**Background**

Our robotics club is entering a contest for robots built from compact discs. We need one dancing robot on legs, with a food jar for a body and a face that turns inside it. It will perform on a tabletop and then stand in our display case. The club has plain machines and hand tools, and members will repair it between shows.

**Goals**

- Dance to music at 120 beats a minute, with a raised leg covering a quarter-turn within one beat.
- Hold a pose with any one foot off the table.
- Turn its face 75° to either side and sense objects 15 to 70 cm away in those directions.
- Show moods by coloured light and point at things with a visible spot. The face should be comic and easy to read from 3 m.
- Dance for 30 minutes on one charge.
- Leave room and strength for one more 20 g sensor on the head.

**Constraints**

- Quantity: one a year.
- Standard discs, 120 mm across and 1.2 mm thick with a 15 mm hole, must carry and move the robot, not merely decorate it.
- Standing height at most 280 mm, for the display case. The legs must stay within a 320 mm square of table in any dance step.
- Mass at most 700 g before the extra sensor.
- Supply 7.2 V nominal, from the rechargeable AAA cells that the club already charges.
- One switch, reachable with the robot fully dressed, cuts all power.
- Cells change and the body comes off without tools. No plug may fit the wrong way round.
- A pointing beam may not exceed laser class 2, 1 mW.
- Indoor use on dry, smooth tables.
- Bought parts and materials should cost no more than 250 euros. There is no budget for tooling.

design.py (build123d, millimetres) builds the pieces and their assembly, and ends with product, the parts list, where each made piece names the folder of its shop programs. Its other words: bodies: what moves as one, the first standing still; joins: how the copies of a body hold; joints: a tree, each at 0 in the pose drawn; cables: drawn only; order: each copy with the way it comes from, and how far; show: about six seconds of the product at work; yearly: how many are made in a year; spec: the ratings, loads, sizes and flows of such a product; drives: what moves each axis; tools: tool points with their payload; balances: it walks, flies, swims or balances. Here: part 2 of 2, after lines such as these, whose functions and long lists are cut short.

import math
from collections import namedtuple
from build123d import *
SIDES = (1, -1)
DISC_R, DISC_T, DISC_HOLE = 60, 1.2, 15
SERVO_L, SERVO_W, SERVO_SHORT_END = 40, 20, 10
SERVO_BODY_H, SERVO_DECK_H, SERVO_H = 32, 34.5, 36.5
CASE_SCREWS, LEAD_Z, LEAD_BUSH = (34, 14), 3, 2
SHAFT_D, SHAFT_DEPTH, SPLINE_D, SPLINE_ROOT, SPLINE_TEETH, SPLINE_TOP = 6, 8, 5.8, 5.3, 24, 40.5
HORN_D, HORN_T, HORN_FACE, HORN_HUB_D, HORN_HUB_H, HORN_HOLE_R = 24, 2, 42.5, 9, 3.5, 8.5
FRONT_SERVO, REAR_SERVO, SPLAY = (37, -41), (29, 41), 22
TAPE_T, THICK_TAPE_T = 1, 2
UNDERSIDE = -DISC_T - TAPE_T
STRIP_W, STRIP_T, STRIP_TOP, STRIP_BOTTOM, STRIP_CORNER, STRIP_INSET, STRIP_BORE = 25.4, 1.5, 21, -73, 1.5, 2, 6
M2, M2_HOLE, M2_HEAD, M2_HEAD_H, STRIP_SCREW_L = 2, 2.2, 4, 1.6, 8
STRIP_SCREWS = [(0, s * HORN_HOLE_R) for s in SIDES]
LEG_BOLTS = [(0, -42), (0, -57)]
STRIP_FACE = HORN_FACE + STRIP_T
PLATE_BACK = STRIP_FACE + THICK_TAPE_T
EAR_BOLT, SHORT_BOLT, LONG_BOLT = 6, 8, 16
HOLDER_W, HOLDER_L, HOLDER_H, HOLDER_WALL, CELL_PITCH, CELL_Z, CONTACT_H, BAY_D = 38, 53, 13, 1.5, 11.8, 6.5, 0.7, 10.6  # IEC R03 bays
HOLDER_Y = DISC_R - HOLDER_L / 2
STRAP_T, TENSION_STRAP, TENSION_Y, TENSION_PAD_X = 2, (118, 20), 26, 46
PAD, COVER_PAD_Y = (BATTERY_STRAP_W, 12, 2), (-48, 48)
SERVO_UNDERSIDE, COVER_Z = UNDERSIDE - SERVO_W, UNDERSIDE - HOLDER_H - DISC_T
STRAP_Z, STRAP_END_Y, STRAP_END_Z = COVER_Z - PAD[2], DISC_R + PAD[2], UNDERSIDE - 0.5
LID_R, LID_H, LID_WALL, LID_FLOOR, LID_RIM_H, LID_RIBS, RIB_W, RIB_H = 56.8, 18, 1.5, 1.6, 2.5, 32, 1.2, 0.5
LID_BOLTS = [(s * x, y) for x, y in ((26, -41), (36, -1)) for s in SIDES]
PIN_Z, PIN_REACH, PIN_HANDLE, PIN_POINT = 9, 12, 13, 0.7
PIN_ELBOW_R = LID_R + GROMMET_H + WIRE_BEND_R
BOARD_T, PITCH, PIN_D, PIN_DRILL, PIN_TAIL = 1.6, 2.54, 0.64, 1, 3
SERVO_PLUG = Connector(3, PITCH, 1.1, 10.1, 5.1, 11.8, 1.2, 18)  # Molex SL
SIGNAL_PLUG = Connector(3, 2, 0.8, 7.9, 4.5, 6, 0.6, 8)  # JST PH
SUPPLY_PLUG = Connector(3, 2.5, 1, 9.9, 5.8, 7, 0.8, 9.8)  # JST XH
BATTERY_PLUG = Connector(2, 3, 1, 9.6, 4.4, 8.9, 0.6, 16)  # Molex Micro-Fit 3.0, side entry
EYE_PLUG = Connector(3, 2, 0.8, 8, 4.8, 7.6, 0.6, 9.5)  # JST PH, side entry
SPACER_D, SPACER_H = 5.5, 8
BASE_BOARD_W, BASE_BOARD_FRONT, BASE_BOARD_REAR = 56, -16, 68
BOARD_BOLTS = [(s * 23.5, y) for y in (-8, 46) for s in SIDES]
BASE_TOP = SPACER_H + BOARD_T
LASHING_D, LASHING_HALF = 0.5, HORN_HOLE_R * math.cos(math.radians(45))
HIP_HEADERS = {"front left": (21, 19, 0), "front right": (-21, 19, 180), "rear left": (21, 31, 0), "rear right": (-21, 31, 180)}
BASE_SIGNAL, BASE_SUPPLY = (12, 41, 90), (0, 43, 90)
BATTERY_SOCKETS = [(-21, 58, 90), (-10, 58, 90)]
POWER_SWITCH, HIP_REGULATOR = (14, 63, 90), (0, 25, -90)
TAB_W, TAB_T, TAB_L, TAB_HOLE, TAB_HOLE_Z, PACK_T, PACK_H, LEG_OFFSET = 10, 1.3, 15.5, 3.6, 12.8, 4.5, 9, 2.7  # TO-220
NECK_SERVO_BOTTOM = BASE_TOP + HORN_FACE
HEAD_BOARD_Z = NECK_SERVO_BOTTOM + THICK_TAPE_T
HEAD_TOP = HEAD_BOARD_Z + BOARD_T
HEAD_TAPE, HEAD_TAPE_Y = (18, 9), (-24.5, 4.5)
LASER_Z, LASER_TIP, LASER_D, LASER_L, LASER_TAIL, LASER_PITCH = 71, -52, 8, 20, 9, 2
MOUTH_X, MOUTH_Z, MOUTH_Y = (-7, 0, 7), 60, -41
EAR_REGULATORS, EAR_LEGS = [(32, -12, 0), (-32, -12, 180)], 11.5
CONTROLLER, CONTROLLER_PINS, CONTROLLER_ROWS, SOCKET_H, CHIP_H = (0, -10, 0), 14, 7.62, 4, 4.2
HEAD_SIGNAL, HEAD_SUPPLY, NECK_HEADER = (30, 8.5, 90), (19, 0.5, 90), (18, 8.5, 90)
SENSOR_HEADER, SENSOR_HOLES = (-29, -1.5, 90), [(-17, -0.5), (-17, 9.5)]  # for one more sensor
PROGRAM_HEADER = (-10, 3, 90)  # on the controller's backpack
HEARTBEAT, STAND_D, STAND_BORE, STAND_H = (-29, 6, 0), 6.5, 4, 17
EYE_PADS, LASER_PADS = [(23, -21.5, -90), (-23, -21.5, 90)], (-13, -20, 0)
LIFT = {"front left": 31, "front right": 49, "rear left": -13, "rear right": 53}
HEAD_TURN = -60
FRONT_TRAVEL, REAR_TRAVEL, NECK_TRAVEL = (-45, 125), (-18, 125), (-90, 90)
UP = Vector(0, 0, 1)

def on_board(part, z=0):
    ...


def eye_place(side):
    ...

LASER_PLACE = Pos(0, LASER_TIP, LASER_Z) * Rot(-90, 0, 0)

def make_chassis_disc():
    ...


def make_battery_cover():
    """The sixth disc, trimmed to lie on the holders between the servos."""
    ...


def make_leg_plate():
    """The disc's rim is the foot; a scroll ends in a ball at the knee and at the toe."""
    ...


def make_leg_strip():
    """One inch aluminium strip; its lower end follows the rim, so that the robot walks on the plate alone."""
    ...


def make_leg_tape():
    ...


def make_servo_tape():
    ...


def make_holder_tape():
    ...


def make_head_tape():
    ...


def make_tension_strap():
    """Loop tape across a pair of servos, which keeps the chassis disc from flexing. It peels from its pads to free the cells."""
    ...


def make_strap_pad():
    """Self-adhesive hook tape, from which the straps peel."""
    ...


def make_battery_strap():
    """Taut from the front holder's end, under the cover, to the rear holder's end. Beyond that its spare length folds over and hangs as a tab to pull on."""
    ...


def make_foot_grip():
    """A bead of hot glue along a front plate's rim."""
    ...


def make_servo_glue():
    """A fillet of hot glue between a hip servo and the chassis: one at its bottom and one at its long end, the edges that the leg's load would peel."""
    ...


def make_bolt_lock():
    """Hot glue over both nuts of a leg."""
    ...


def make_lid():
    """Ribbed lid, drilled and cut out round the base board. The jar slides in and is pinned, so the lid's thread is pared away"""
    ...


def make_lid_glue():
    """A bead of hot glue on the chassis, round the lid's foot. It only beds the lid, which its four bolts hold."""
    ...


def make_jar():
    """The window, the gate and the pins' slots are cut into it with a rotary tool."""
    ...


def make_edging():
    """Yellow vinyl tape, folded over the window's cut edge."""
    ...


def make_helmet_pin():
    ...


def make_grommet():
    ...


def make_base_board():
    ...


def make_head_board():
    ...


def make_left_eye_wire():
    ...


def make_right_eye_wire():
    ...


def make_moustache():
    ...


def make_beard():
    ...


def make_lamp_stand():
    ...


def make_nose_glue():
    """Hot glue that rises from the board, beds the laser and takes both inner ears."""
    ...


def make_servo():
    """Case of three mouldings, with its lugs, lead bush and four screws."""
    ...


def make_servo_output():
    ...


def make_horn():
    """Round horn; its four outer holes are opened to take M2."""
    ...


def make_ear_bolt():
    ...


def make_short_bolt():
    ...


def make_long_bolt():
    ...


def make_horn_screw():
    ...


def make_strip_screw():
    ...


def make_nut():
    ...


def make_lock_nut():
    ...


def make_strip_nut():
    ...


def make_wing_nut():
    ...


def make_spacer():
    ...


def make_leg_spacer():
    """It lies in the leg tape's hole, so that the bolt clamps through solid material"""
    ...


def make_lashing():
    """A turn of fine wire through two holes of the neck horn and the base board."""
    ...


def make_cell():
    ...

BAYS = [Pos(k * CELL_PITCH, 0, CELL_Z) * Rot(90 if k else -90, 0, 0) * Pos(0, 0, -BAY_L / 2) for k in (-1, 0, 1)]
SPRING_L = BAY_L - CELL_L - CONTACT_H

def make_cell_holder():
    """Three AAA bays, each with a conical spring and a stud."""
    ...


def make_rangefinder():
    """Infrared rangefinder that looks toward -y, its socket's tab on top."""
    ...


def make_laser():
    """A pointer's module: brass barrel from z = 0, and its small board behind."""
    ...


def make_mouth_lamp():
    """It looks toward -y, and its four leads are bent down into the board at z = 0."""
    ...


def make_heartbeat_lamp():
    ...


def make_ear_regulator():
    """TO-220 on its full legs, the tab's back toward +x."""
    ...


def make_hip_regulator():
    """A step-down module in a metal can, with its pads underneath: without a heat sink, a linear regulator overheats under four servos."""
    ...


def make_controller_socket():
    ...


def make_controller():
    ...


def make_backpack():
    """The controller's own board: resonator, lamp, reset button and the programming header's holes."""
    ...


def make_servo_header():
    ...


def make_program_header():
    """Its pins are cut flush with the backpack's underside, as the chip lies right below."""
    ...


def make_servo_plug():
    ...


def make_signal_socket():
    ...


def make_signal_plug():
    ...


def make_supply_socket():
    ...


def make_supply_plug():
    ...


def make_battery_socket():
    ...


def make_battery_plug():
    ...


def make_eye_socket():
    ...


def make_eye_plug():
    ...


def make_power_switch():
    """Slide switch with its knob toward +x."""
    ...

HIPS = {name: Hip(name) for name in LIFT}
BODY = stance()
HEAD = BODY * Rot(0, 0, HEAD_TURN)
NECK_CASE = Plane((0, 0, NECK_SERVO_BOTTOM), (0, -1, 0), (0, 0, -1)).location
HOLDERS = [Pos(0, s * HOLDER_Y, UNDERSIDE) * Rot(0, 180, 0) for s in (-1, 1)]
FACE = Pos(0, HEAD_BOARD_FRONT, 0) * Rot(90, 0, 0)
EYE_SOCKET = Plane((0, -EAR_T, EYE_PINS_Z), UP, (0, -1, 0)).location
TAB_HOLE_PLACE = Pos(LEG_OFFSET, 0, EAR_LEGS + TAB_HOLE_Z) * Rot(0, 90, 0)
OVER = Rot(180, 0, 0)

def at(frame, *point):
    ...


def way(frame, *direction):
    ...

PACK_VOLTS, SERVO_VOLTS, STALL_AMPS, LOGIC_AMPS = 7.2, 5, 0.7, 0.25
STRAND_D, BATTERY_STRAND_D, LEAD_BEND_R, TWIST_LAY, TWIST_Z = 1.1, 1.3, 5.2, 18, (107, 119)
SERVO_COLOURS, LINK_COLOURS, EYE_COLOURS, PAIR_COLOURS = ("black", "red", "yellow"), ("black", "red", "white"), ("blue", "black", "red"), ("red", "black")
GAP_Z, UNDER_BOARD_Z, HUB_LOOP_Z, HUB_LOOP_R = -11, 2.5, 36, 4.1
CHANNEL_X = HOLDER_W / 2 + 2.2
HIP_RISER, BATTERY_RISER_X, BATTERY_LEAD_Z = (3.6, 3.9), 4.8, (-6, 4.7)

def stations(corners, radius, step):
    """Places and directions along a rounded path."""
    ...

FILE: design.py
def lead(corners, colours, across, body, radius=LEAD_BEND_R, ends=(STRAND_D, PITCH), lay=None, d=STRAND_D):
    """A lead's strands, side by side or twisted. across: the way from the first pin to the last at either end; ends: the pins' pitch there."""
    path = stations(corners, radius, lay / 4 if lay else 9)
    run, sides = [0], [Vector(across[0])]
    for (before, heading), (point, tangent) in zip(path, path[1:]):
        run.append(run[-1] + (point - before).length)
        sides.append(sides[-1] - (heading + tangent) * sides[-1].dot(tangent) / (1 + heading.dot(tangent)))
    last = Vector(across[1])
    twist = math.atan2(last.dot(path[-1][1].cross(sides[-1])), last.dot(sides[-1]))
    twist += 2 * math.pi * round(run[-1] / lay) if lay else 0
    strands = []
    for k, colour in enumerate(colours):
        place, points = k - (len(colours) - 1) / 2, []
        for (point, tangent), side, s in zip(path, sides, run):
            fan = [max(1 - gone / 14, 0) for gone in (s, run[-1] - s)]
            turn = twist * min(max((s - 10) / (run[-1] - 20), 0), 1) if lay else twist * min(s / run[-1] / 0.6, 1)
            row = place * (d + sum((pitch - d) * f for pitch, f in zip(ends, fan)))
            bundle = (1 - max(fan)) * bool(lay)
            shift = Vector(row * (1 - bundle), 0) + Vector(d * 0.6 * bundle, 0).rotate(Axis.Z, 120 * place + 90)
            shift = shift.rotate(Axis.Z, math.degrees(turn))
            points.append(point + side * shift.X + tangent.cross(side) * shift.Y)
        ways = [path[0][1], *((b - p).normalized() + (p - a).normalized() for a, p, b in zip(points, points[1:], points[2:])), path[-1][1]]
        frame, through, on = HEAD if body == "head" else BODY, [], body
        for point, own, (middle, tangent) in zip(points, ways, path):
            if lay and math.hypot(middle.X, middle.Y) < 3 and TWIST_Z[0] < middle.Z < TWIST_Z[1]:
                on = "head"
            else:
                through.append([on, at(frame, *point), way(frame, *(own if lay else tangent).normalized())])
        strands.append({"d": d, "finish": f"{colour} plastic", "through": through})
    return strands


def hip_lead(hip):
    """Round the servo's bottom, along the holder, up the disc's centre hole, under the base board, round its edge and down into its plug."""
    side, end, (x, y, _) = hip.side, -1 if hip.front else 1, HIP_HEADERS[hip.name]
    bush = hip.root + hip.toe * (SERVO_SHORT_END + LEAD_BUSH) + hip.out * LEAD_Z
    inward = CHANNEL_X - REAR_SERVO[0] - LEAD_Z - 1
    turn_back = [bush + hip.toe * 5.5, bush + hip.toe * 5.5 + hip.out * (inward + hip.front * -0.5)]
    riser = (side * HIP_RISER[0], end * HIP_RISER[1])
    edge = side * (BASE_BOARD_W / 2 + 5.5)
    below = [(side * CHANNEL_X, end * 18, GAP_Z), (side * CHANNEL_X, riser[1], GAP_Z), (*riser, GAP_Z), (*riser, UNDER_BOARD_Z)]
    above = [(side * 15, riser[1] + 4, UNDER_BOARD_Z)] * hip.front + [(side * (15 if hip.front else 6), y, UNDER_BOARD_Z)]
    corners = [bush, *turn_back, *below, *above, (edge, y, UNDER_BOARD_Z), (edge, y, HUB_LOOP_Z), (x, y, HUB_LOOP_Z), (x, y, BASE_TOP + SERVO_PLUG.plug_end)]
    return lead(corners, SERVO_COLOURS, (UP * -side, (0, side, 0)), "base", HUB_LOOP_R)


def battery_lead(end, socket):
    """From a holder's inner end, up the centre hole, and under the board to its rear edge."""
    x, y, _ = socket
    (below, above), riser = BATTERY_LEAD_Z, end * BATTERY_RISER_X
    plug_y, plug_z = y + BATTERY_PLUG.plug_end, BASE_TOP + BATTERY_PLUG.thick / 2
    start = [(end * 15, end * (HOLDER_Y - HOLDER_L / 2), below), (end * 15, 0, below), (riser, 0, below), (riser, 0, above)]
    corners = [*start, (riser, 16, above), (x, 54, above), (x, 62, UNDER_BOARD_Z), (x, plug_y + 5, UNDER_BOARD_Z), (x, plug_y + 5, plug_z), (x, plug_y, plug_z)]
    return lead(corners, PAIR_COLOURS, ((end, 0, 0), way(on_board(socket), 0, 1, 0)), "base", 4.5, (BATTERY_STRAND_D, BATTERY_PLUG.pitch), d=BATTERY_STRAND_D)


def link_lead(kind, hub, loop, header):
    """Up the back of the jar in a loose loop, down the neck's axis, where the head's turn only twists it, and over to its plug."""
    start = on_board(hub, BASE_TOP + kind.plug_end)
    plug = Rot(0, 0, HEAD_TURN) * on_board(header, HEAD_TOP + kind.plug_end)
    corners = [at(start, 0, 0, 0), at(start, 0, 0, 14), *loop, (*loop[-1][:2], TWIST_Z[0] - 6), at(plug, 0, 0, 26), at(plug, 0, 0, 0)]
    return lead(corners, LINK_COLOURS, (way(start, 0, 1, 0), way(plug, 0, 1, 0)), "base", 9, (kind.pitch, kind.pitch), TWIST_LAY)


def eye_lead(side, pads):
    """Over the eye and down behind it; its spare length loops out below the moustache, and ends under the board."""
    plug = eye_place(side) * EYE_SOCKET * Pos(EYE_PLUG.plug_end, 0, EYE_PLUG.thick / 2)
    loop = [(side * x, pads[1] + 1.5, z) for x, z in EYE_LOOP]
    corners = [at(plug, 0, 0, 0), at(plug, 15, 0, 0), *loop, (*pads[:2], loop[-1][2]), (*pads[:2], HEAD_TOP)]
    return lead(corners, EYE_COLOURS, (way(plug, 0, 1, 0), way(on_board(pads), 0, 1, 0)), "head", 4.5, (EYE_PLUG.pitch, PITCH))


def neck_lead():
    x, y, _ = NECK_HEADER
    z, top = NECK_SERVO_BOTTOM - LEAD_Z, HEAD_TOP + SERVO_PLUG.plug_end
    corners = [(0, SERVO_SHORT_END + LEAD_BUSH, z), (0, 22, z), (4, 22, top + 12), (x, y, top + 16), (x, y, top)]
    return lead(corners, SERVO_COLOURS, ((-1, 0, 0), way(on_board(NECK_HEADER), 0, 1, 0)), "head")


def laser_lead():
    x, y, _ = LASER_PADS
    tail = LASER_TIP + LASER_L + LASER_TAIL
    corners = [(0, tail, LASER_Z), (0, tail + 4.6, LASER_Z), (0, tail + 4.6, 96), (x, y, 96), (x, y, HEAD_BOARD_Z)]
    return lead(corners, PAIR_COLOURS, ((-1, 0, 0), (0, 1, 0)), "head", 4.5, (LASER_PITCH, PITCH))


SIGNAL_LOOP = [(36, 47, 44), (35, 47, 88), (19, 42, 111), (24, 22, 131), (1.5, 0, 134)]
SUPPLY_LOOP = [(16, 55, 45), (20, 52, 86), (3, 44, 96), (-6, 28, 126), (-1.5, 0, 130)]
EYE_LOOP = [(39, 108), (39, 60), (48, 55), (45, 47)]
CABLES = [
    *(strand for hip in HIPS.values() for strand in hip_lead(hip)),
    *(strand for end, socket in zip((-1, 1), BATTERY_SOCKETS) for strand in battery_lead(end, socket)),
    *link_lead(SIGNAL_PLUG, BASE_SIGNAL, SIGNAL_LOOP, HEAD_SIGNAL), *link_lead(SUPPLY_PLUG, BASE_SUPPLY, SUPPLY_LOOP, HEAD_SUPPLY),
    *(strand for side, pads in zip(SIDES, EYE_PADS) for strand in eye_lead(side, pads)),
    *neck_lead(), *laser_lead(),
]

if __name__ == "__main__":
    servo, output, horn, horn_screw, strip_screw = make_servo(), make_servo_output(), make_horn(), make_horn_screw(), make_strip_screw()
    plate, strip, leg_tape, grip, lock = make_leg_plate(), make_leg_strip(), make_leg_tape(), make_foot_grip(), make_bolt_lock()
    short_bolt, long_bolt, nut, wing_nut, spacer = make_short_bolt(), make_long_bolt(), make_nut(), make_wing_nut(), make_spacer()
    servo_tape, holder_tape, head_tape, holder, cell = make_servo_tape(), make_holder_tape(), make_head_tape(), make_cell_holder(), make_cell()
    tension_strap, strap_pad, lashing = make_tension_strap(), make_strap_pad(), make_lashing()
    grommet, pin, eye, eye_socket, eye_plug = make_grommet(), make_helmet_pin(), make_rangefinder(), make_eye_socket(), make_eye_plug()
    header, plug, mouth_lamp = make_servo_header(), make_servo_plug(), make_mouth_lamp()
    signal_socket, signal_plug, supply_socket, supply_plug = make_signal_socket(), make_signal_plug(), make_supply_socket(), make_supply_plug()
    battery_socket, battery_plug, ear_regulator = make_battery_socket(), make_battery_plug(), make_ear_regulator()
    servo_glue, strip_nut, lock_nut, leg_spacer, ear_bolt = make_servo_glue(), make_strip_nut(), make_lock_nut(), make_leg_spacer(), make_ear_bolt()
    signal_ends = [BODY * on_board(BASE_SIGNAL, BASE_TOP), HEAD * on_board(HEAD_SIGNAL, HEAD_TOP)]
    supply_ends = [BODY * on_board(BASE_SUPPLY, BASE_TOP), HEAD * on_board(HEAD_SUPPLY, HEAD_TOP)]
    hips = HIPS.values()
    lock_spot = (0, (LEG_BOLTS[0][1] + LEG_BOLTS[1][1]) / 2)
    assembly = Compound(children=[
        BODY * Pos(0, 0, -DISC_T) * make_chassis_disc(),  # Chassis disc-1
        *[BODY * h.seat() * servo_tape for h in hips],  # Servo tape
        *[BODY * h.case * servo for h in hips],  # Servo
        *[BODY * h.glued(long_end) * servo_glue for long_end in (False, True) for h in hips],  # Servo glue
        *[BODY * h.upright((0, 0), 0) * output for h in hips],  # Servo output
        *[BODY * h.upright((0, 0), 0) * horn for h in hips],  # Hip horn
        *[BODY * h.upright((0, 0), HORN_FACE) * horn_screw for h in hips],  # Horn screw
        *[BODY * h.flat(HORN_FACE, STRIP_T) * strip for h in hips],  # Leg strip
        *[BODY * h.upright(spot, STRIP_FACE) * strip_screw for h in hips for spot in STRIP_SCREWS],  # Strip screw
        *[BODY * h.upright(spot, SPLINE_TOP, -1) * strip_nut for h in hips for spot in STRIP_SCREWS],  # Strip nut
        *[BODY * h.flat(STRIP_FACE, THICK_TAPE_T) * leg_tape for h in hips],  # Leg tape
        *[BODY * h.upright(spot, STRIP_FACE) * leg_spacer for h in hips for spot in LEG_BOLTS],  # Leg spacer
        *[BODY * h.flat(PLATE_BACK, DISC_T) * plate for h in hips],  # Leg plate
        *[BODY * h.upright(spot, PLATE_BACK + DISC_T) * short_bolt for h in hips for spot in LEG_BOLTS],  # Leg bolt
        *[BODY * h.upright(spot, HORN_FACE, -1) * nut for h in hips for spot in LEG_BOLTS],  # Leg nut
        *[BODY * h.upright(lock_spot, HORN_FACE, -1) * lock for h in hips],  # Bolt lock
        *[BODY * h.flat(PLATE_BACK, DISC_T) * grip for h in hips if h.front],  # Foot grip
        *[BODY * place * Pos(0, 0, -TAPE_T) * holder_tape for place in HOLDERS],  # Holder tape
        *[BODY * place * holder for place in HOLDERS],  # Cell holder
        *[BODY * place * bay * Pos(0, 0, SPRING_L) * cell for place in HOLDERS for bay in BAYS],  # Cell
        *[BODY * Pos(0, -s * TENSION_Y, SERVO_UNDERSIDE - PAD[2] - STRAP_T) * tension_strap for s in SIDES],  # Tension strap
        BODY * Pos(0, 0, COVER_Z) * make_battery_cover(),  # Battery cover-1
        *[BODY * Pos(0, -s * DISC_R, UNDERSIDE - HOLDER_H / 2) * Rot(s * 90, 0, 0) * strap_pad for s in SIDES],  # Strap pad
        *[BODY * Pos(0, y, STRAP_Z) * strap_pad for y in COVER_PAD_Y],  # Strap pad
        *[BODY * Pos(s * TENSION_PAD_X, -end * TENSION_Y, SERVO_UNDERSIDE - PAD[2]) * strap_pad for end in SIDES for s in SIDES],  # Strap pad
        BODY * make_battery_strap(),  # Battery strap-1
        BODY * make_lid(),  # Lid-1
        BODY * make_lid_glue(),  # Lid glue-1
        *[BODY * Pos(*spot, -DISC_T) * OVER * short_bolt for spot in LID_BOLTS],  # Lid bolt
        *[BODY * Pos(*spot, LID_FLOOR) * lock_nut for spot in LID_BOLTS],  # Lid nut
        BODY * make_jar(),  # Jar-1
        BODY * make_edging(),  # Edging-1
        *[BODY * Pos(s * LID_R, 0, PIN_Z) * Rot(0, s * 90, 0) * grommet for s in SIDES],  # Grommet
        *[BODY * Pos(s * PIN_ELBOW_R, 0, PIN_Z) * Rot(0, 90 - s * 90, 0) * pin for s in SIDES],  # Helmet pin
        BODY * Pos(0, 0, SPACER_H) * make_base_board(),  # Base board-1
        *[BODY * Pos(*spot) * spacer for spot in BOARD_BOLTS],  # Spacer
        *[BODY * Pos(*spot, -DISC_T) * OVER * long_bolt for spot in BOARD_BOLTS],  # Board bolt
        *[BODY * Pos(*spot, BASE_TOP) * lock_nut for spot in BOARD_BOLTS],  # Board nut
        *[BODY * on_board(part, BASE_TOP) * header for part in HIP_HEADERS.values()],  # Hub header
        *[BODY * on_board(part, BASE_TOP) * plug for part in HIP_HEADERS.values()],  # Hub plug
        *[place * signal_socket for place in signal_ends],  # Signal socket
        *[place * signal_plug for place in signal_ends],  # Signal plug
        *[place * supply_socket for place in supply_ends],  # Supply socket
        *[place * supply_plug for place in supply_ends],  # Supply plug
        *[BODY * on_board(part, BASE_TOP) * battery_socket for part in BATTERY_SOCKETS],  # Battery socket
        *[BODY * on_board(part, BASE_TOP) * battery_plug for part in BATTERY_SOCKETS],  # Battery plug
        BODY * on_board(POWER_SWITCH, BASE_TOP) * make_power_switch(),  # Power switch-1
        BODY * on_board(HIP_REGULATOR, BASE_TOP) * make_hip_regulator(),  # Hip regulator-1
        BODY * NECK_CASE * horn,  # Neck horn-1
        *[BODY * Pos(0, s * LASHING_HALF, SPACER_H + (BOARD_T + HORN_T) / 2) * lashing for s in SIDES],  # Lashing
        BODY * NECK_CASE * output,  # Servo output-5
        BODY * NECK_CASE * Pos(0, 0, HORN_FACE) * horn_screw,  # Horn screw-5
        HEAD * NECK_CASE * servo,  # Servo-5
        *[HEAD * Pos(0, y, NECK_SERVO_BOTTOM) * head_tape for y in HEAD_TAPE_Y],  # Head tape
        HEAD * Pos(0, 0, HEAD_BOARD_Z) * make_head_board(),  # Head board-1
        HEAD * on_board(CONTROLLER, HEAD_TOP) * make_controller_socket(),  # Controller socket-1
        HEAD * on_board(CONTROLLER, HEAD_TOP + SOCKET_H) * make_controller(),  # Controller-1
        HEAD * on_board(CONTROLLER, HEAD_TOP + SOCKET_H + CHIP_H) * make_backpack(),  # Backpack-1
        HEAD * on_board(CONTROLLER, HEAD_TOP + SOCKET_H + CHIP_H) * on_board(PROGRAM_HEADER, BOARD_T) * make_program_header(),  # Program header-1
        *[HEAD * on_board(part, HEAD_TOP) * header for part in (NECK_HEADER, SENSOR_HEADER)],  # Head header
        HEAD * on_board(NECK_HEADER, HEAD_TOP) * plug,  # Head plug-1
        *[HEAD * on_board(part, HEAD_TOP) * ear_regulator for part in EAR_REGULATORS],  # Ear regulator
        *[HEAD * on_board(part, HEAD_TOP) * TAB_HOLE_PLACE * Pos(0, 0, -TAB_T) * OVER * ear_bolt for part in EAR_REGULATORS],  # Ear bolt
        *[HEAD * on_board(part, HEAD_TOP) * TAB_HOLE_PLACE * wing_nut for part in EAR_REGULATORS],  # Wing nut
        HEAD * on_board(HEARTBEAT, HEAD_TOP) * make_lamp_stand(),  # Lamp stand-1
        HEAD * on_board(HEARTBEAT, HEAD_TOP + STAND_H) * make_heartbeat_lamp(),  # Heartbeat lamp-1
        *[HEAD * Pos(x, MOUTH_Y, HEAD_TOP) * mouth_lamp for x in MOUTH_X],  # Mouth lamp
        HEAD * make_left_eye_wire(),  # Left eye wire-1
        HEAD * make_right_eye_wire(),  # Right eye wire-1
        *[HEAD * eye_place(s) * eye for s in SIDES],  # Rangefinder
        *[HEAD * eye_place(s) * EYE_SOCKET * eye_socket for s in SIDES],  # Eye socket
        *[HEAD * eye_place(s) * EYE_SOCKET * eye_plug for s in SIDES],  # Eye plug
        HEAD * LASER_PLACE * make_laser(),  # Laser-1
        HEAD * make_nose_glue(),  # Nose glue-1
        HEAD * FACE * make_moustache(),  # Moustache-1
        HEAD * FACE * make_beard(),  # Beard-1
    ])


def copies(piece, numbers):
    return [f"{piece}-{k}" for k in (range(1, numbers + 1) if isinstance(numbers, int) else numbers)]


def made(folder, material, finish, **more):
    return {"folder": folder, "material": material, "finish": finish, **more}


def bought(name, finish, material, grams, **more):
    return {"bought": name, "finish": finish, "material": material, "grams": grams, **more}


def put(names, frame, direction, travel):
    return {"put": names if isinstance(names, list) else [names], "from": way(frame, *direction), "travel": travel}


def laid(names, how):
    return {"put": names if isinstance(names, list) else [names], "in_place": how}


def leg_copies(k):
    pair = (2 * k - 1, 2 * k)
    return [*(f"{piece}-{k}" for piece in ("Servo output", "Hip horn", "Horn screw", "Leg strip", "Leg tape", "Leg plate", "Bolt lock")),
            *(c for piece in ("Strip screw", "Strip nut", "Leg spacer", "Leg bolt", "Leg nut") for c in copies(piece, pair)), *([f"Foot grip-{k}"] if k < 3 else [])]


def leg_steps(k, hip):
    """Strip on horn, horn on the centred spline, then the plate over its tape."""
    pair = (2 * k - 1, 2 * k)
    return [{"group": f"{hip.name} strip", "steps": [{"put": [f"Hip horn-{k}"]}, put(f"Leg strip-{k}", BODY, hip.out, 10), put(copies("Strip screw", pair), BODY, hip.out, 10),
                                                     put(copies("Strip nut", pair), BODY, -hip.out, 10)]},
            put(f"@{hip.name} strip", BODY, hip.out, 25), put(f"Horn screw-{k}", BODY, hip.out, 25), put(f"Leg tape-{k}", BODY, hip.out, 25),
            put(copies("Leg spacer", pair), BODY, hip.out, 25), put(f"Leg plate-{k}", BODY, hip.out, 25), put(copies("Leg bolt", pair), BODY, hip.out, 25),
            put(copies("Leg nut", pair), BODY, -hip.out, 6), laid(f"Bolt lock-{k}", "poured"), *([laid(f"Foot grip-{k}", "poured")] if hip.front else [])]


def ear_steps(k, side):
    return [{"group": f"ear {k}", "steps": [{"put": [f"Ear regulator-{k}"]}, put(f"Ear bolt-{k}", HEAD, (-side, 0, 0), 15), put(f"Wing nut-{k}", HEAD, (side, 0, 0), 15)]},
            put(f"@ear {k}", HEAD, UP, 25)]


def pose(front_left, front_right, rear_left, rear_right, neck, seconds):
    lifts = zip(LIFT, (front_left, front_right, rear_left, rear_right))
    return {"move": {**{f"{name} hip": lift - LIFT[name] for name, lift in lifts}, "neck": neck - HEAD_TURN}, "seconds": seconds}


SERVO = "standard hobby servo HS-322 class, 5 V, 0.3 N m, 180 deg of travel, 0.7 A stalled"
# A hobby servo is rated by its stall torque, and holds about half of it for long
SERVO_DRIVE = {"rated": 0.3, "peak": 0.31, "speed": 315, "brake": False}
GLUE, EYE, CHIP = "hot-melt glue, clear EVA resin", "infrared rangefinder GP2Y0A21, 10 to 80 cm, 5 V 30 mA", "ATmega328P controller kit with backpack board, 5 V"
NUMBERED_HIPS = list(enumerate(HIPS.values(), 1))
HUB_PARTS = [*copies("Hub header", 4), *copies("Battery socket", 2), "Signal socket-1", "Supply socket-1", "Power switch-1", "Hip regulator-1"]
HEAD_SOCKETS = ["Controller socket-1", *copies("Head header", 2), "Signal socket-2", "Supply socket-2"]
JAR_LIFT, JAR_SHIFT = 20, 15

product = {
    "name": "Dancing jar robot",
    "yearly": 1,
    "pieces": {
        "Chassis disc": made("chassis_disc", "PC", "#c8ccd0 plastic"),
        "Battery cover": made("battery_cover", "PC", "#c8ccd0 plastic"),
        "Leg plate": made("leg_plate", "PC", "#8e9094 paint"),
        "Leg strip": made("leg_strip", "aluminium 6061-T6", "aluminium"),
        "Leg tape": made("leg_tape", "foam", "white foam"),
        "Servo tape": made("servo_tape", "foam", "white foam"),
        "Holder tape": made("holder_tape", "foam", "white foam"),
        "Head tape": made("head_tape", "foam", "white foam"),
        "Tension strap": made("tension_strap", "fabric", "black fabric"),
        "Battery strap": made("battery_strap", "fabric", "black fabric"),
        "Strap pad": made("strap_pad", "fabric", "black fabric"),
        "Helmet pin": made("helmet_pin", "copper", "copper"),
        "Left eye wire": made("left_eye_wire", "copper", "copper"),
        "Right eye wire": made("right_eye_wire", "copper", "copper"),
        "Base board": made("base_board", "FR4", "#c8964b plastic"),
        "Head board": made("head_board", "FR4", "#c8964b plastic"),
        "Lamp stand": made("lamp_stand", "PETG", "#4a3596 plastic"),
        "Moustache": made("moustache", "felt", "#a5a69e felt"),
        "Beard": made("beard", "felt", "#6b3d14 felt"),
        "Jar": bought("wide-mouth PET food jar, 2 litres, 110 mm neck", "clear", "PET", 74),
        "Lid": bought("ribbed PP lid for a 110 mm wide-mouth jar, red", "#b8202c plastic", "PP", 15),
        "Servo": bought(SERVO, "black plastic", "ABS", 41),
        "Servo output": bought(SERVO, "white plastic", "PA6", 1),
        "Hip horn": bought("round servo horn 24 mm, 24 teeth, black", "black plastic", "PA6", 1.2),
        "Neck horn": bought("round servo horn 24 mm, 24 teeth, white", "white plastic", "PA6", 1.2),
        "Horn screw": {"bought": "TAPPING 2.6x8"},
        "Strip screw": {"bought": f"ISO7045 M2x{STRIP_SCREW_L}"},
        "Strip nut": {"bought": "ISO10511 M2"},
        **{name: {"bought": f"ISO7045 M3x{SHORT_BOLT}"} for name in ("Leg bolt", "Lid bolt")},
        "Ear bolt": {"bought": f"ISO7045 M3x{EAR_BOLT}"},
        "Board bolt": {"bought": f"ISO7045 M3x{LONG_BOLT}"},
        "Leg nut": {"bought": "ISO4032 M3"},
        **{name: {"bought": "ISO10511 M3"} for name in ("Lid nut", "Board nut")},
        "Wing nut": {"bought": "DIN315 M3"},
        "Spacer": bought("nylon spacer 3.2 x 5.5 x 8", "white plastic", "PA6", 0.2),
        "Leg spacer": bought("nylon spacer 3.2 x 5.5 x 2", "white plastic", "PA6", 0.04),
        "Lashing": bought("tinned copper binding wire 0.5 mm", "steel", "copper", 0.05, flexible=True),
        "Servo glue": bought(GLUE, "clear", "resin", 0.22),
        "Lid glue": bought(GLUE, "clear", "resin", 2.3),
        "Bolt lock": bought(GLUE, "clear", "resin", 0.8),
        "Foot grip": bought(GLUE, "clear", "resin", 0.6),
        "Nose glue": bought(GLUE, "clear", "resin", 2),
        "Edging": bought("vinyl adhesive tape 19 mm, yellow", "#e0c21c plastic", "PVC", 4, flexible=True),
        "Grommet": bought("rubber grommet for a 4.5 mm hole", "black rubber", "rubber", 0.1),
        "Cell holder": bought("spring clip battery holder 3 x AAA with 22 gauge leads", "black plastic", "ABS", 8),
        "Cell": bought("NiMH rechargeable cell AAA (HR03), 1.2 V 800 mAh", "black plastic", "steel", 12),
        **{name: bought("shrouded header connector Molex SL 171971, 3 ways, 2.54 mm, 3 A", "black plastic", "PA6", 0.6) for name in ("Hub header", "Head header")},
        **{name: bought("keyed plug Molex SL 70066, 3 ways, 2.54 mm, 3 A", "black plastic", "PA6", 0.5) for name in ("Hub plug", "Head plug")},
        "Signal socket": bought("socket JST B3B-PH, 2 A", "white plastic", "PA6", 0.2),
        "Signal plug": bought("plug JST PHR-3, 2 A", "white plastic", "PA6", 0.2),
        "Supply socket": bought("socket JST B3B-XH, 3 A", "white plastic", "PA6", 0.3),
        "Supply plug": bought("plug JST XHP-3, 3 A", "white plastic", "PA6", 0.3),
        "Battery socket": bought("socket Molex Micro-Fit 43650-0200, 5 A", "black plastic", "PA6", 0.5),
        "Battery plug": bought("plug Molex Micro-Fit 43645-0200, 5 A", "black plastic", "PA6", 0.5),
        "Power switch": bought("slide switch SPDT, angled, C&K 1101M2 class, 28 V 6 A", "steel", "steel", 1.5),
        "Hip regulator": bought("step-down regulator module RPM5.0-6.0, 4 to 15 V in, 5 V 6 A", "steel", "steel", 1.1),
        "Ear regulator": bought("low-dropout voltage regulator LM1085IT-5.0, TO-220, 5 V 3 A", "black plastic", "PBT-GF30", 2),
        "Controller socket": bought("DIP-28 socket, 7.62 mm", "black plastic", "PBT-GF30", 1.5),
        "Controller": bought(CHIP, "black plastic", "PBT-GF30", 2),
        "Backpack": bought(CHIP, "#b02a20 plastic", "FR4", 3),
        "Program header": bought("shrouded header connector Molex SL 171971, 6 ways, 2.54 mm, 3 A", "black plastic", "PA6", 1.1),
        "Mouth lamp": bought("RGB LED 5 mm, common cathode, 20 mA", "clear", "PC", 0.3),
        "Heartbeat lamp": bought("green LED 5 mm, 20 mA", "#2c9a55 plastic", "PC", 0.3),
        "Rangefinder": bought(EYE, "#1c1c1e plastic", "ABS", 3.3),
        "Eye socket": bought(EYE, "white plastic", "PA6", 0.2),
        "Eye plug": bought("plug JST PHR-3, 2 A", "white plastic", "PA6", 0.2),
        "Laser": bought("laser pointer module, red, 1 mW, 3 V 15 mA", "brass", "brass", 5),
    },
    "bodies": {
        "base": ["Chassis disc-1"],
        **{f"{hip.name} leg": leg_copies(k) for k, hip in NUMBERED_HIPS},
        "head": ["Servo-5", *copies("Mouth lamp", 3), *copies("Head header", 2), "Head plug-1", "Signal socket-2", "Signal plug-2", "Supply socket-2", "Supply plug-2",
                 *(c for piece in ("Head tape", "Ear regulator", "Ear bolt", "Wing nut", "Rangefinder", "Eye socket", "Eye plug") for c in copies(piece, 2)),
                 *(f"{piece}-1" for piece in ("Head board", "Controller socket", "Controller", "Backpack", "Program header", "Lamp stand", "Heartbeat lamp", "Left eye wire",
                                              "Right eye wire", "Laser", "Nose glue", "Moustache", "Beard"))],
    },

    "joins": [
        *([f"{a}-{k}", f"{b}-{k}", how] for k in range(1, 5) for a, b, how in (
            ("Servo", "Servo tape", "glue"), ("Servo", "Servo glue", "glue"), ("Leg tape", "Leg strip", "glue"), ("Leg plate", "Leg tape", "glue"), ("Bolt lock", "Leg strip", "glue"))),
        *([f"{piece}-{k + 4}", f"Servo-{k}", "glue"] for piece in ("Servo glue", "Strap pad") for k in range(1, 5)),
        *([f"Tension strap-{(k + 1) // 2}", f"Strap pad-{k + 4}", "tie"] for k in range(1, 5)),  # hook-and-loop, which peels by hand
        *([f"{a}-{k}", f"{b}-{k}", how] for k in (1, 2) for a, b, how in (
            ("Foot grip", "Leg plate", "glue"), ("Cell holder", "Holder tape", "glue"), ("Strap pad", "Cell holder", "glue"),
            ("Helmet pin", "Grommet", "press"), ("Battery plug", "Battery socket", "press"), ("Eye plug", "Eye socket", "press"),
            ("Signal plug", "Signal socket", "press"), ("Supply plug", "Supply socket", "press"))),
        *([f"Cell-{k}", f"Cell holder-{(k + 2) // 3}", "clamp"] for k in range(1, 7)),
        *([f"Hub plug-{k}", f"Hub header-{k}", "press"] for k in range(1, 5)),
        ["Head plug-1", "Head header-1", "press"],
        *([copy, onto, how] for onto, how, held in (
            ("Chassis disc-1", "glue", [*copies("Servo tape", 4), *copies("Servo glue", 8), *copies("Holder tape", 2), "Lid glue-1"]),
            ("Battery cover-1", "glue", copies("Strap pad", (3, 4))),
            ("Battery strap-1", "tie", copies("Strap pad", 4)),  # hook-and-loop, which peels by hand
            ("Lid-1", "press", copies("Grommet", 2)),
            ("Jar-1", "glue", ["Edging-1"]),
            ("Base board-1", "solder", HUB_PARTS),
            ("Base board-1", "glue", ["Neck horn-1"]),
            ("Base board-1", "tie", copies("Lashing", 2)),
            ("Neck horn-1", "tie", copies("Lashing", 2)),
            ("Servo-5", "glue", copies("Head tape", 2)),
            ("Head board-1", "glue", [*copies("Head tape", 2), "Lamp stand-1", "Nose glue-1", "Moustache-1", "Beard-1"]),
            ("Head board-1", "solder", [*HEAD_SOCKETS, *copies("Ear regulator", 2), *copies("Mouth lamp", 3),
                                        "Heartbeat lamp-1", "Left eye wire-1", "Right eye wire-1"]),
            ("Controller socket-1", "press", ["Controller-1"]),
            ("Controller-1", "solder", ["Backpack-1"]),
            ("Backpack-1", "solder", ["Program header-1"]),
            ("Nose glue-1", "glue", ["Laser-1", *copies("Rangefinder", 2)]),
            ("Laser-1", "glue", ["Moustache-1"])) for copy in held),
    ],
    "joints": [
        *({"name": f"{hip.name} hip", "type": "hinge", "on": "base", "moves": f"{hip.name} leg", "at": at(BODY * hip.case, 0, 0, SERVO_H), "axis": way(BODY, *hip.axis),
           "range": [end - LIFT[hip.name] for end in hip.travel]} for hip in HIPS.values()),
        {"name": "neck", "type": "hinge", "on": "base", "moves": "head", "at": at(BODY * NECK_CASE, 0, 0, SERVO_H), "axis": way(BODY, *UP),
         "range": [end - HEAD_TURN for end in NECK_TRAVEL]},
    ],
    "drives": [*({"joint": f"{hip.name} hip", "by": [f"Servo-{k}", f"Servo output-{k}"], **SERVO_DRIVE} for k, hip in NUMBERED_HIPS),
               {"joint": "neck", "by": ["Servo output-5", "Servo-5"], **SERVO_DRIVE}],
    "tools": [{"on": "Head board-1", "at": at(HEAD, SENSOR_HOLES[0][0], sum(y for _, y in SENSOR_HOLES) / 2, HEAD_TOP), "payload_kg": 0.02}],  # one more sensor, on its two holes
    "balances": True,
    "cables": CABLES,
    "order": [
        {"put": ["Chassis disc-1"]},
        put([*copies("Servo tape", 4), *copies("Holder tape", 2)], BODY, -UP, 15),
        *(put([f"Servo-{k}", f"Servo output-{k}"], BODY, -UP, 30) for k in range(1, 5)),
        laid(copies("Servo glue", 8), "poured"), put(copies("Cell holder", 2), BODY, -UP, 30),
        put("Lid-1", BODY, UP, 25), put(copies("Lid bolt", 4), BODY, -UP, 35), put(copies("Lid nut", 4), BODY, UP, 25), laid("Lid glue-1", "poured"),
        put("Grommet-1", BODY, (1, 0, 0), 12), put("Grommet-2", BODY, (-1, 0, 0), 12),
        put(copies("Board bolt", 4), BODY, -UP, 40), put(copies("Spacer", 4), BODY, UP, 25),
        {"group": "hub", "steps": [
            {"put": ["Base board-1"]},
            put(HUB_PARTS, BODY, UP, 15),
            put("Neck horn-1", BODY, UP, 15), laid(copies("Lashing", 2), "tied")]},
        put("@hub", BODY, UP, 25), put(copies("Board nut", 4), BODY, UP, 20),
        put([*copies("Hub plug", 4), "Signal plug-1", "Supply plug-1"], BODY, UP, 20), put(copies("Battery plug", 2), BODY, (0, 1, 0), 12),
        put(["Servo-5", "Servo output-5"], BODY, UP, 30), put("Horn screw-5", BODY, -UP, 45), put(copies("Head tape", 2), BODY, UP, 15),
        {"group": "face", "steps": [
            {"put": ["Head board-1"]},
            put([*HEAD_SOCKETS, *copies("Mouth lamp", 3), "Lamp stand-1", "Left eye wire-1", "Right eye wire-1"], HEAD, UP, 15),
            put("Heartbeat lamp-1", HEAD, UP, 30),             {"group": "controller", "steps": [{"put": ["Backpack-1"]}, put("Program header-1", HEAD, UP, 15), put("Controller-1", HEAD, -UP, 15)]},
            put("@controller", HEAD, UP, 20),
            *ear_steps(1, 1), *ear_steps(2, -1),
            *(put([f"Rangefinder-{k}", f"Eye socket-{k}"], HEAD * eye_place(side), (0, -1, 0), 25) for k, side in enumerate(SIDES, 1)),
            laid("Nose glue-1", "poured"), put("Laser-1", HEAD, (0, -1, 0), 35),
            put("Moustache-1", HEAD, (0, -1, 0), 20), put("Beard-1", HEAD, (0, -1, 0), 20),
            *(put(f"Eye plug-{k}", HEAD * eye_place(side), UP, 12) for k, side in enumerate(SIDES, 1))]},
        put("@face", HEAD, UP, 30), put(["Head plug-1", "Signal plug-2", "Supply plug-2"], HEAD, UP, 30),
        put(copies("Cell", 6), BODY, -UP, 30), put("Strap pad-1", BODY, (0, -1, 0), 15), put("Strap pad-2", BODY, (0, 1, 0), 15),
        put("Battery cover-1", BODY, -UP, 15), put(copies("Strap pad", (3, 4)), BODY, -UP, 15), put("Battery strap-1", BODY, -UP, 35),
        put(copies("Strap pad", range(5, 9)), BODY, -UP, 15), put(copies("Tension strap", 2), BODY, -UP, 20),
        # The legs go on once the controller runs and has centred the servos, as each plate covers its horn's screws
        *(step for k, hip in NUMBERED_HIPS for step in leg_steps(k, hip)),
        {"group": "helmet", "steps": [{"put": ["Jar-1"]}, laid("Edging-1", "wound")]},  # the tape is laid along the edge and folded over it
        # The neck is narrower than the circle that the head sweeps: the jar comes down centred on the head, then slants onto the lid
        {"put": ["@helmet"], "path": [way(HEAD, 0, 0, JAR_LIFT), way(HEAD, 0, -JAR_SHIFT, JAR_LIFT), way(HEAD, 0, 0, 90)]},
        *({"put": [f"Helmet pin-{k}"], "path": [way(BODY, side * 10, 0, 0), way(BODY, 0, 0, 12)]} for k, side in enumerate(SIDES, 1)),
    ],
    "show": [{"light": True, "seconds": 0.3}, pose(10, 45, -10, 50, 0, 0.6), pose(75, 49, -13, 53, 70, 0.7), pose(122, 122, 122, 122, 0, 1), pose(0, 0, 0, 0, 0, 1),
             pose(49, 31, 53, -13, 60, 0.7), pose(20, -20, -15, 25, -30, 0.7), pose(-20, 20, 25, -15, 30, 0.6), pose(*LIFT.values(), HEAD_TURN, 0.7)],
    "spec": {"grams": 610, "volts": PACK_VOLTS},
}
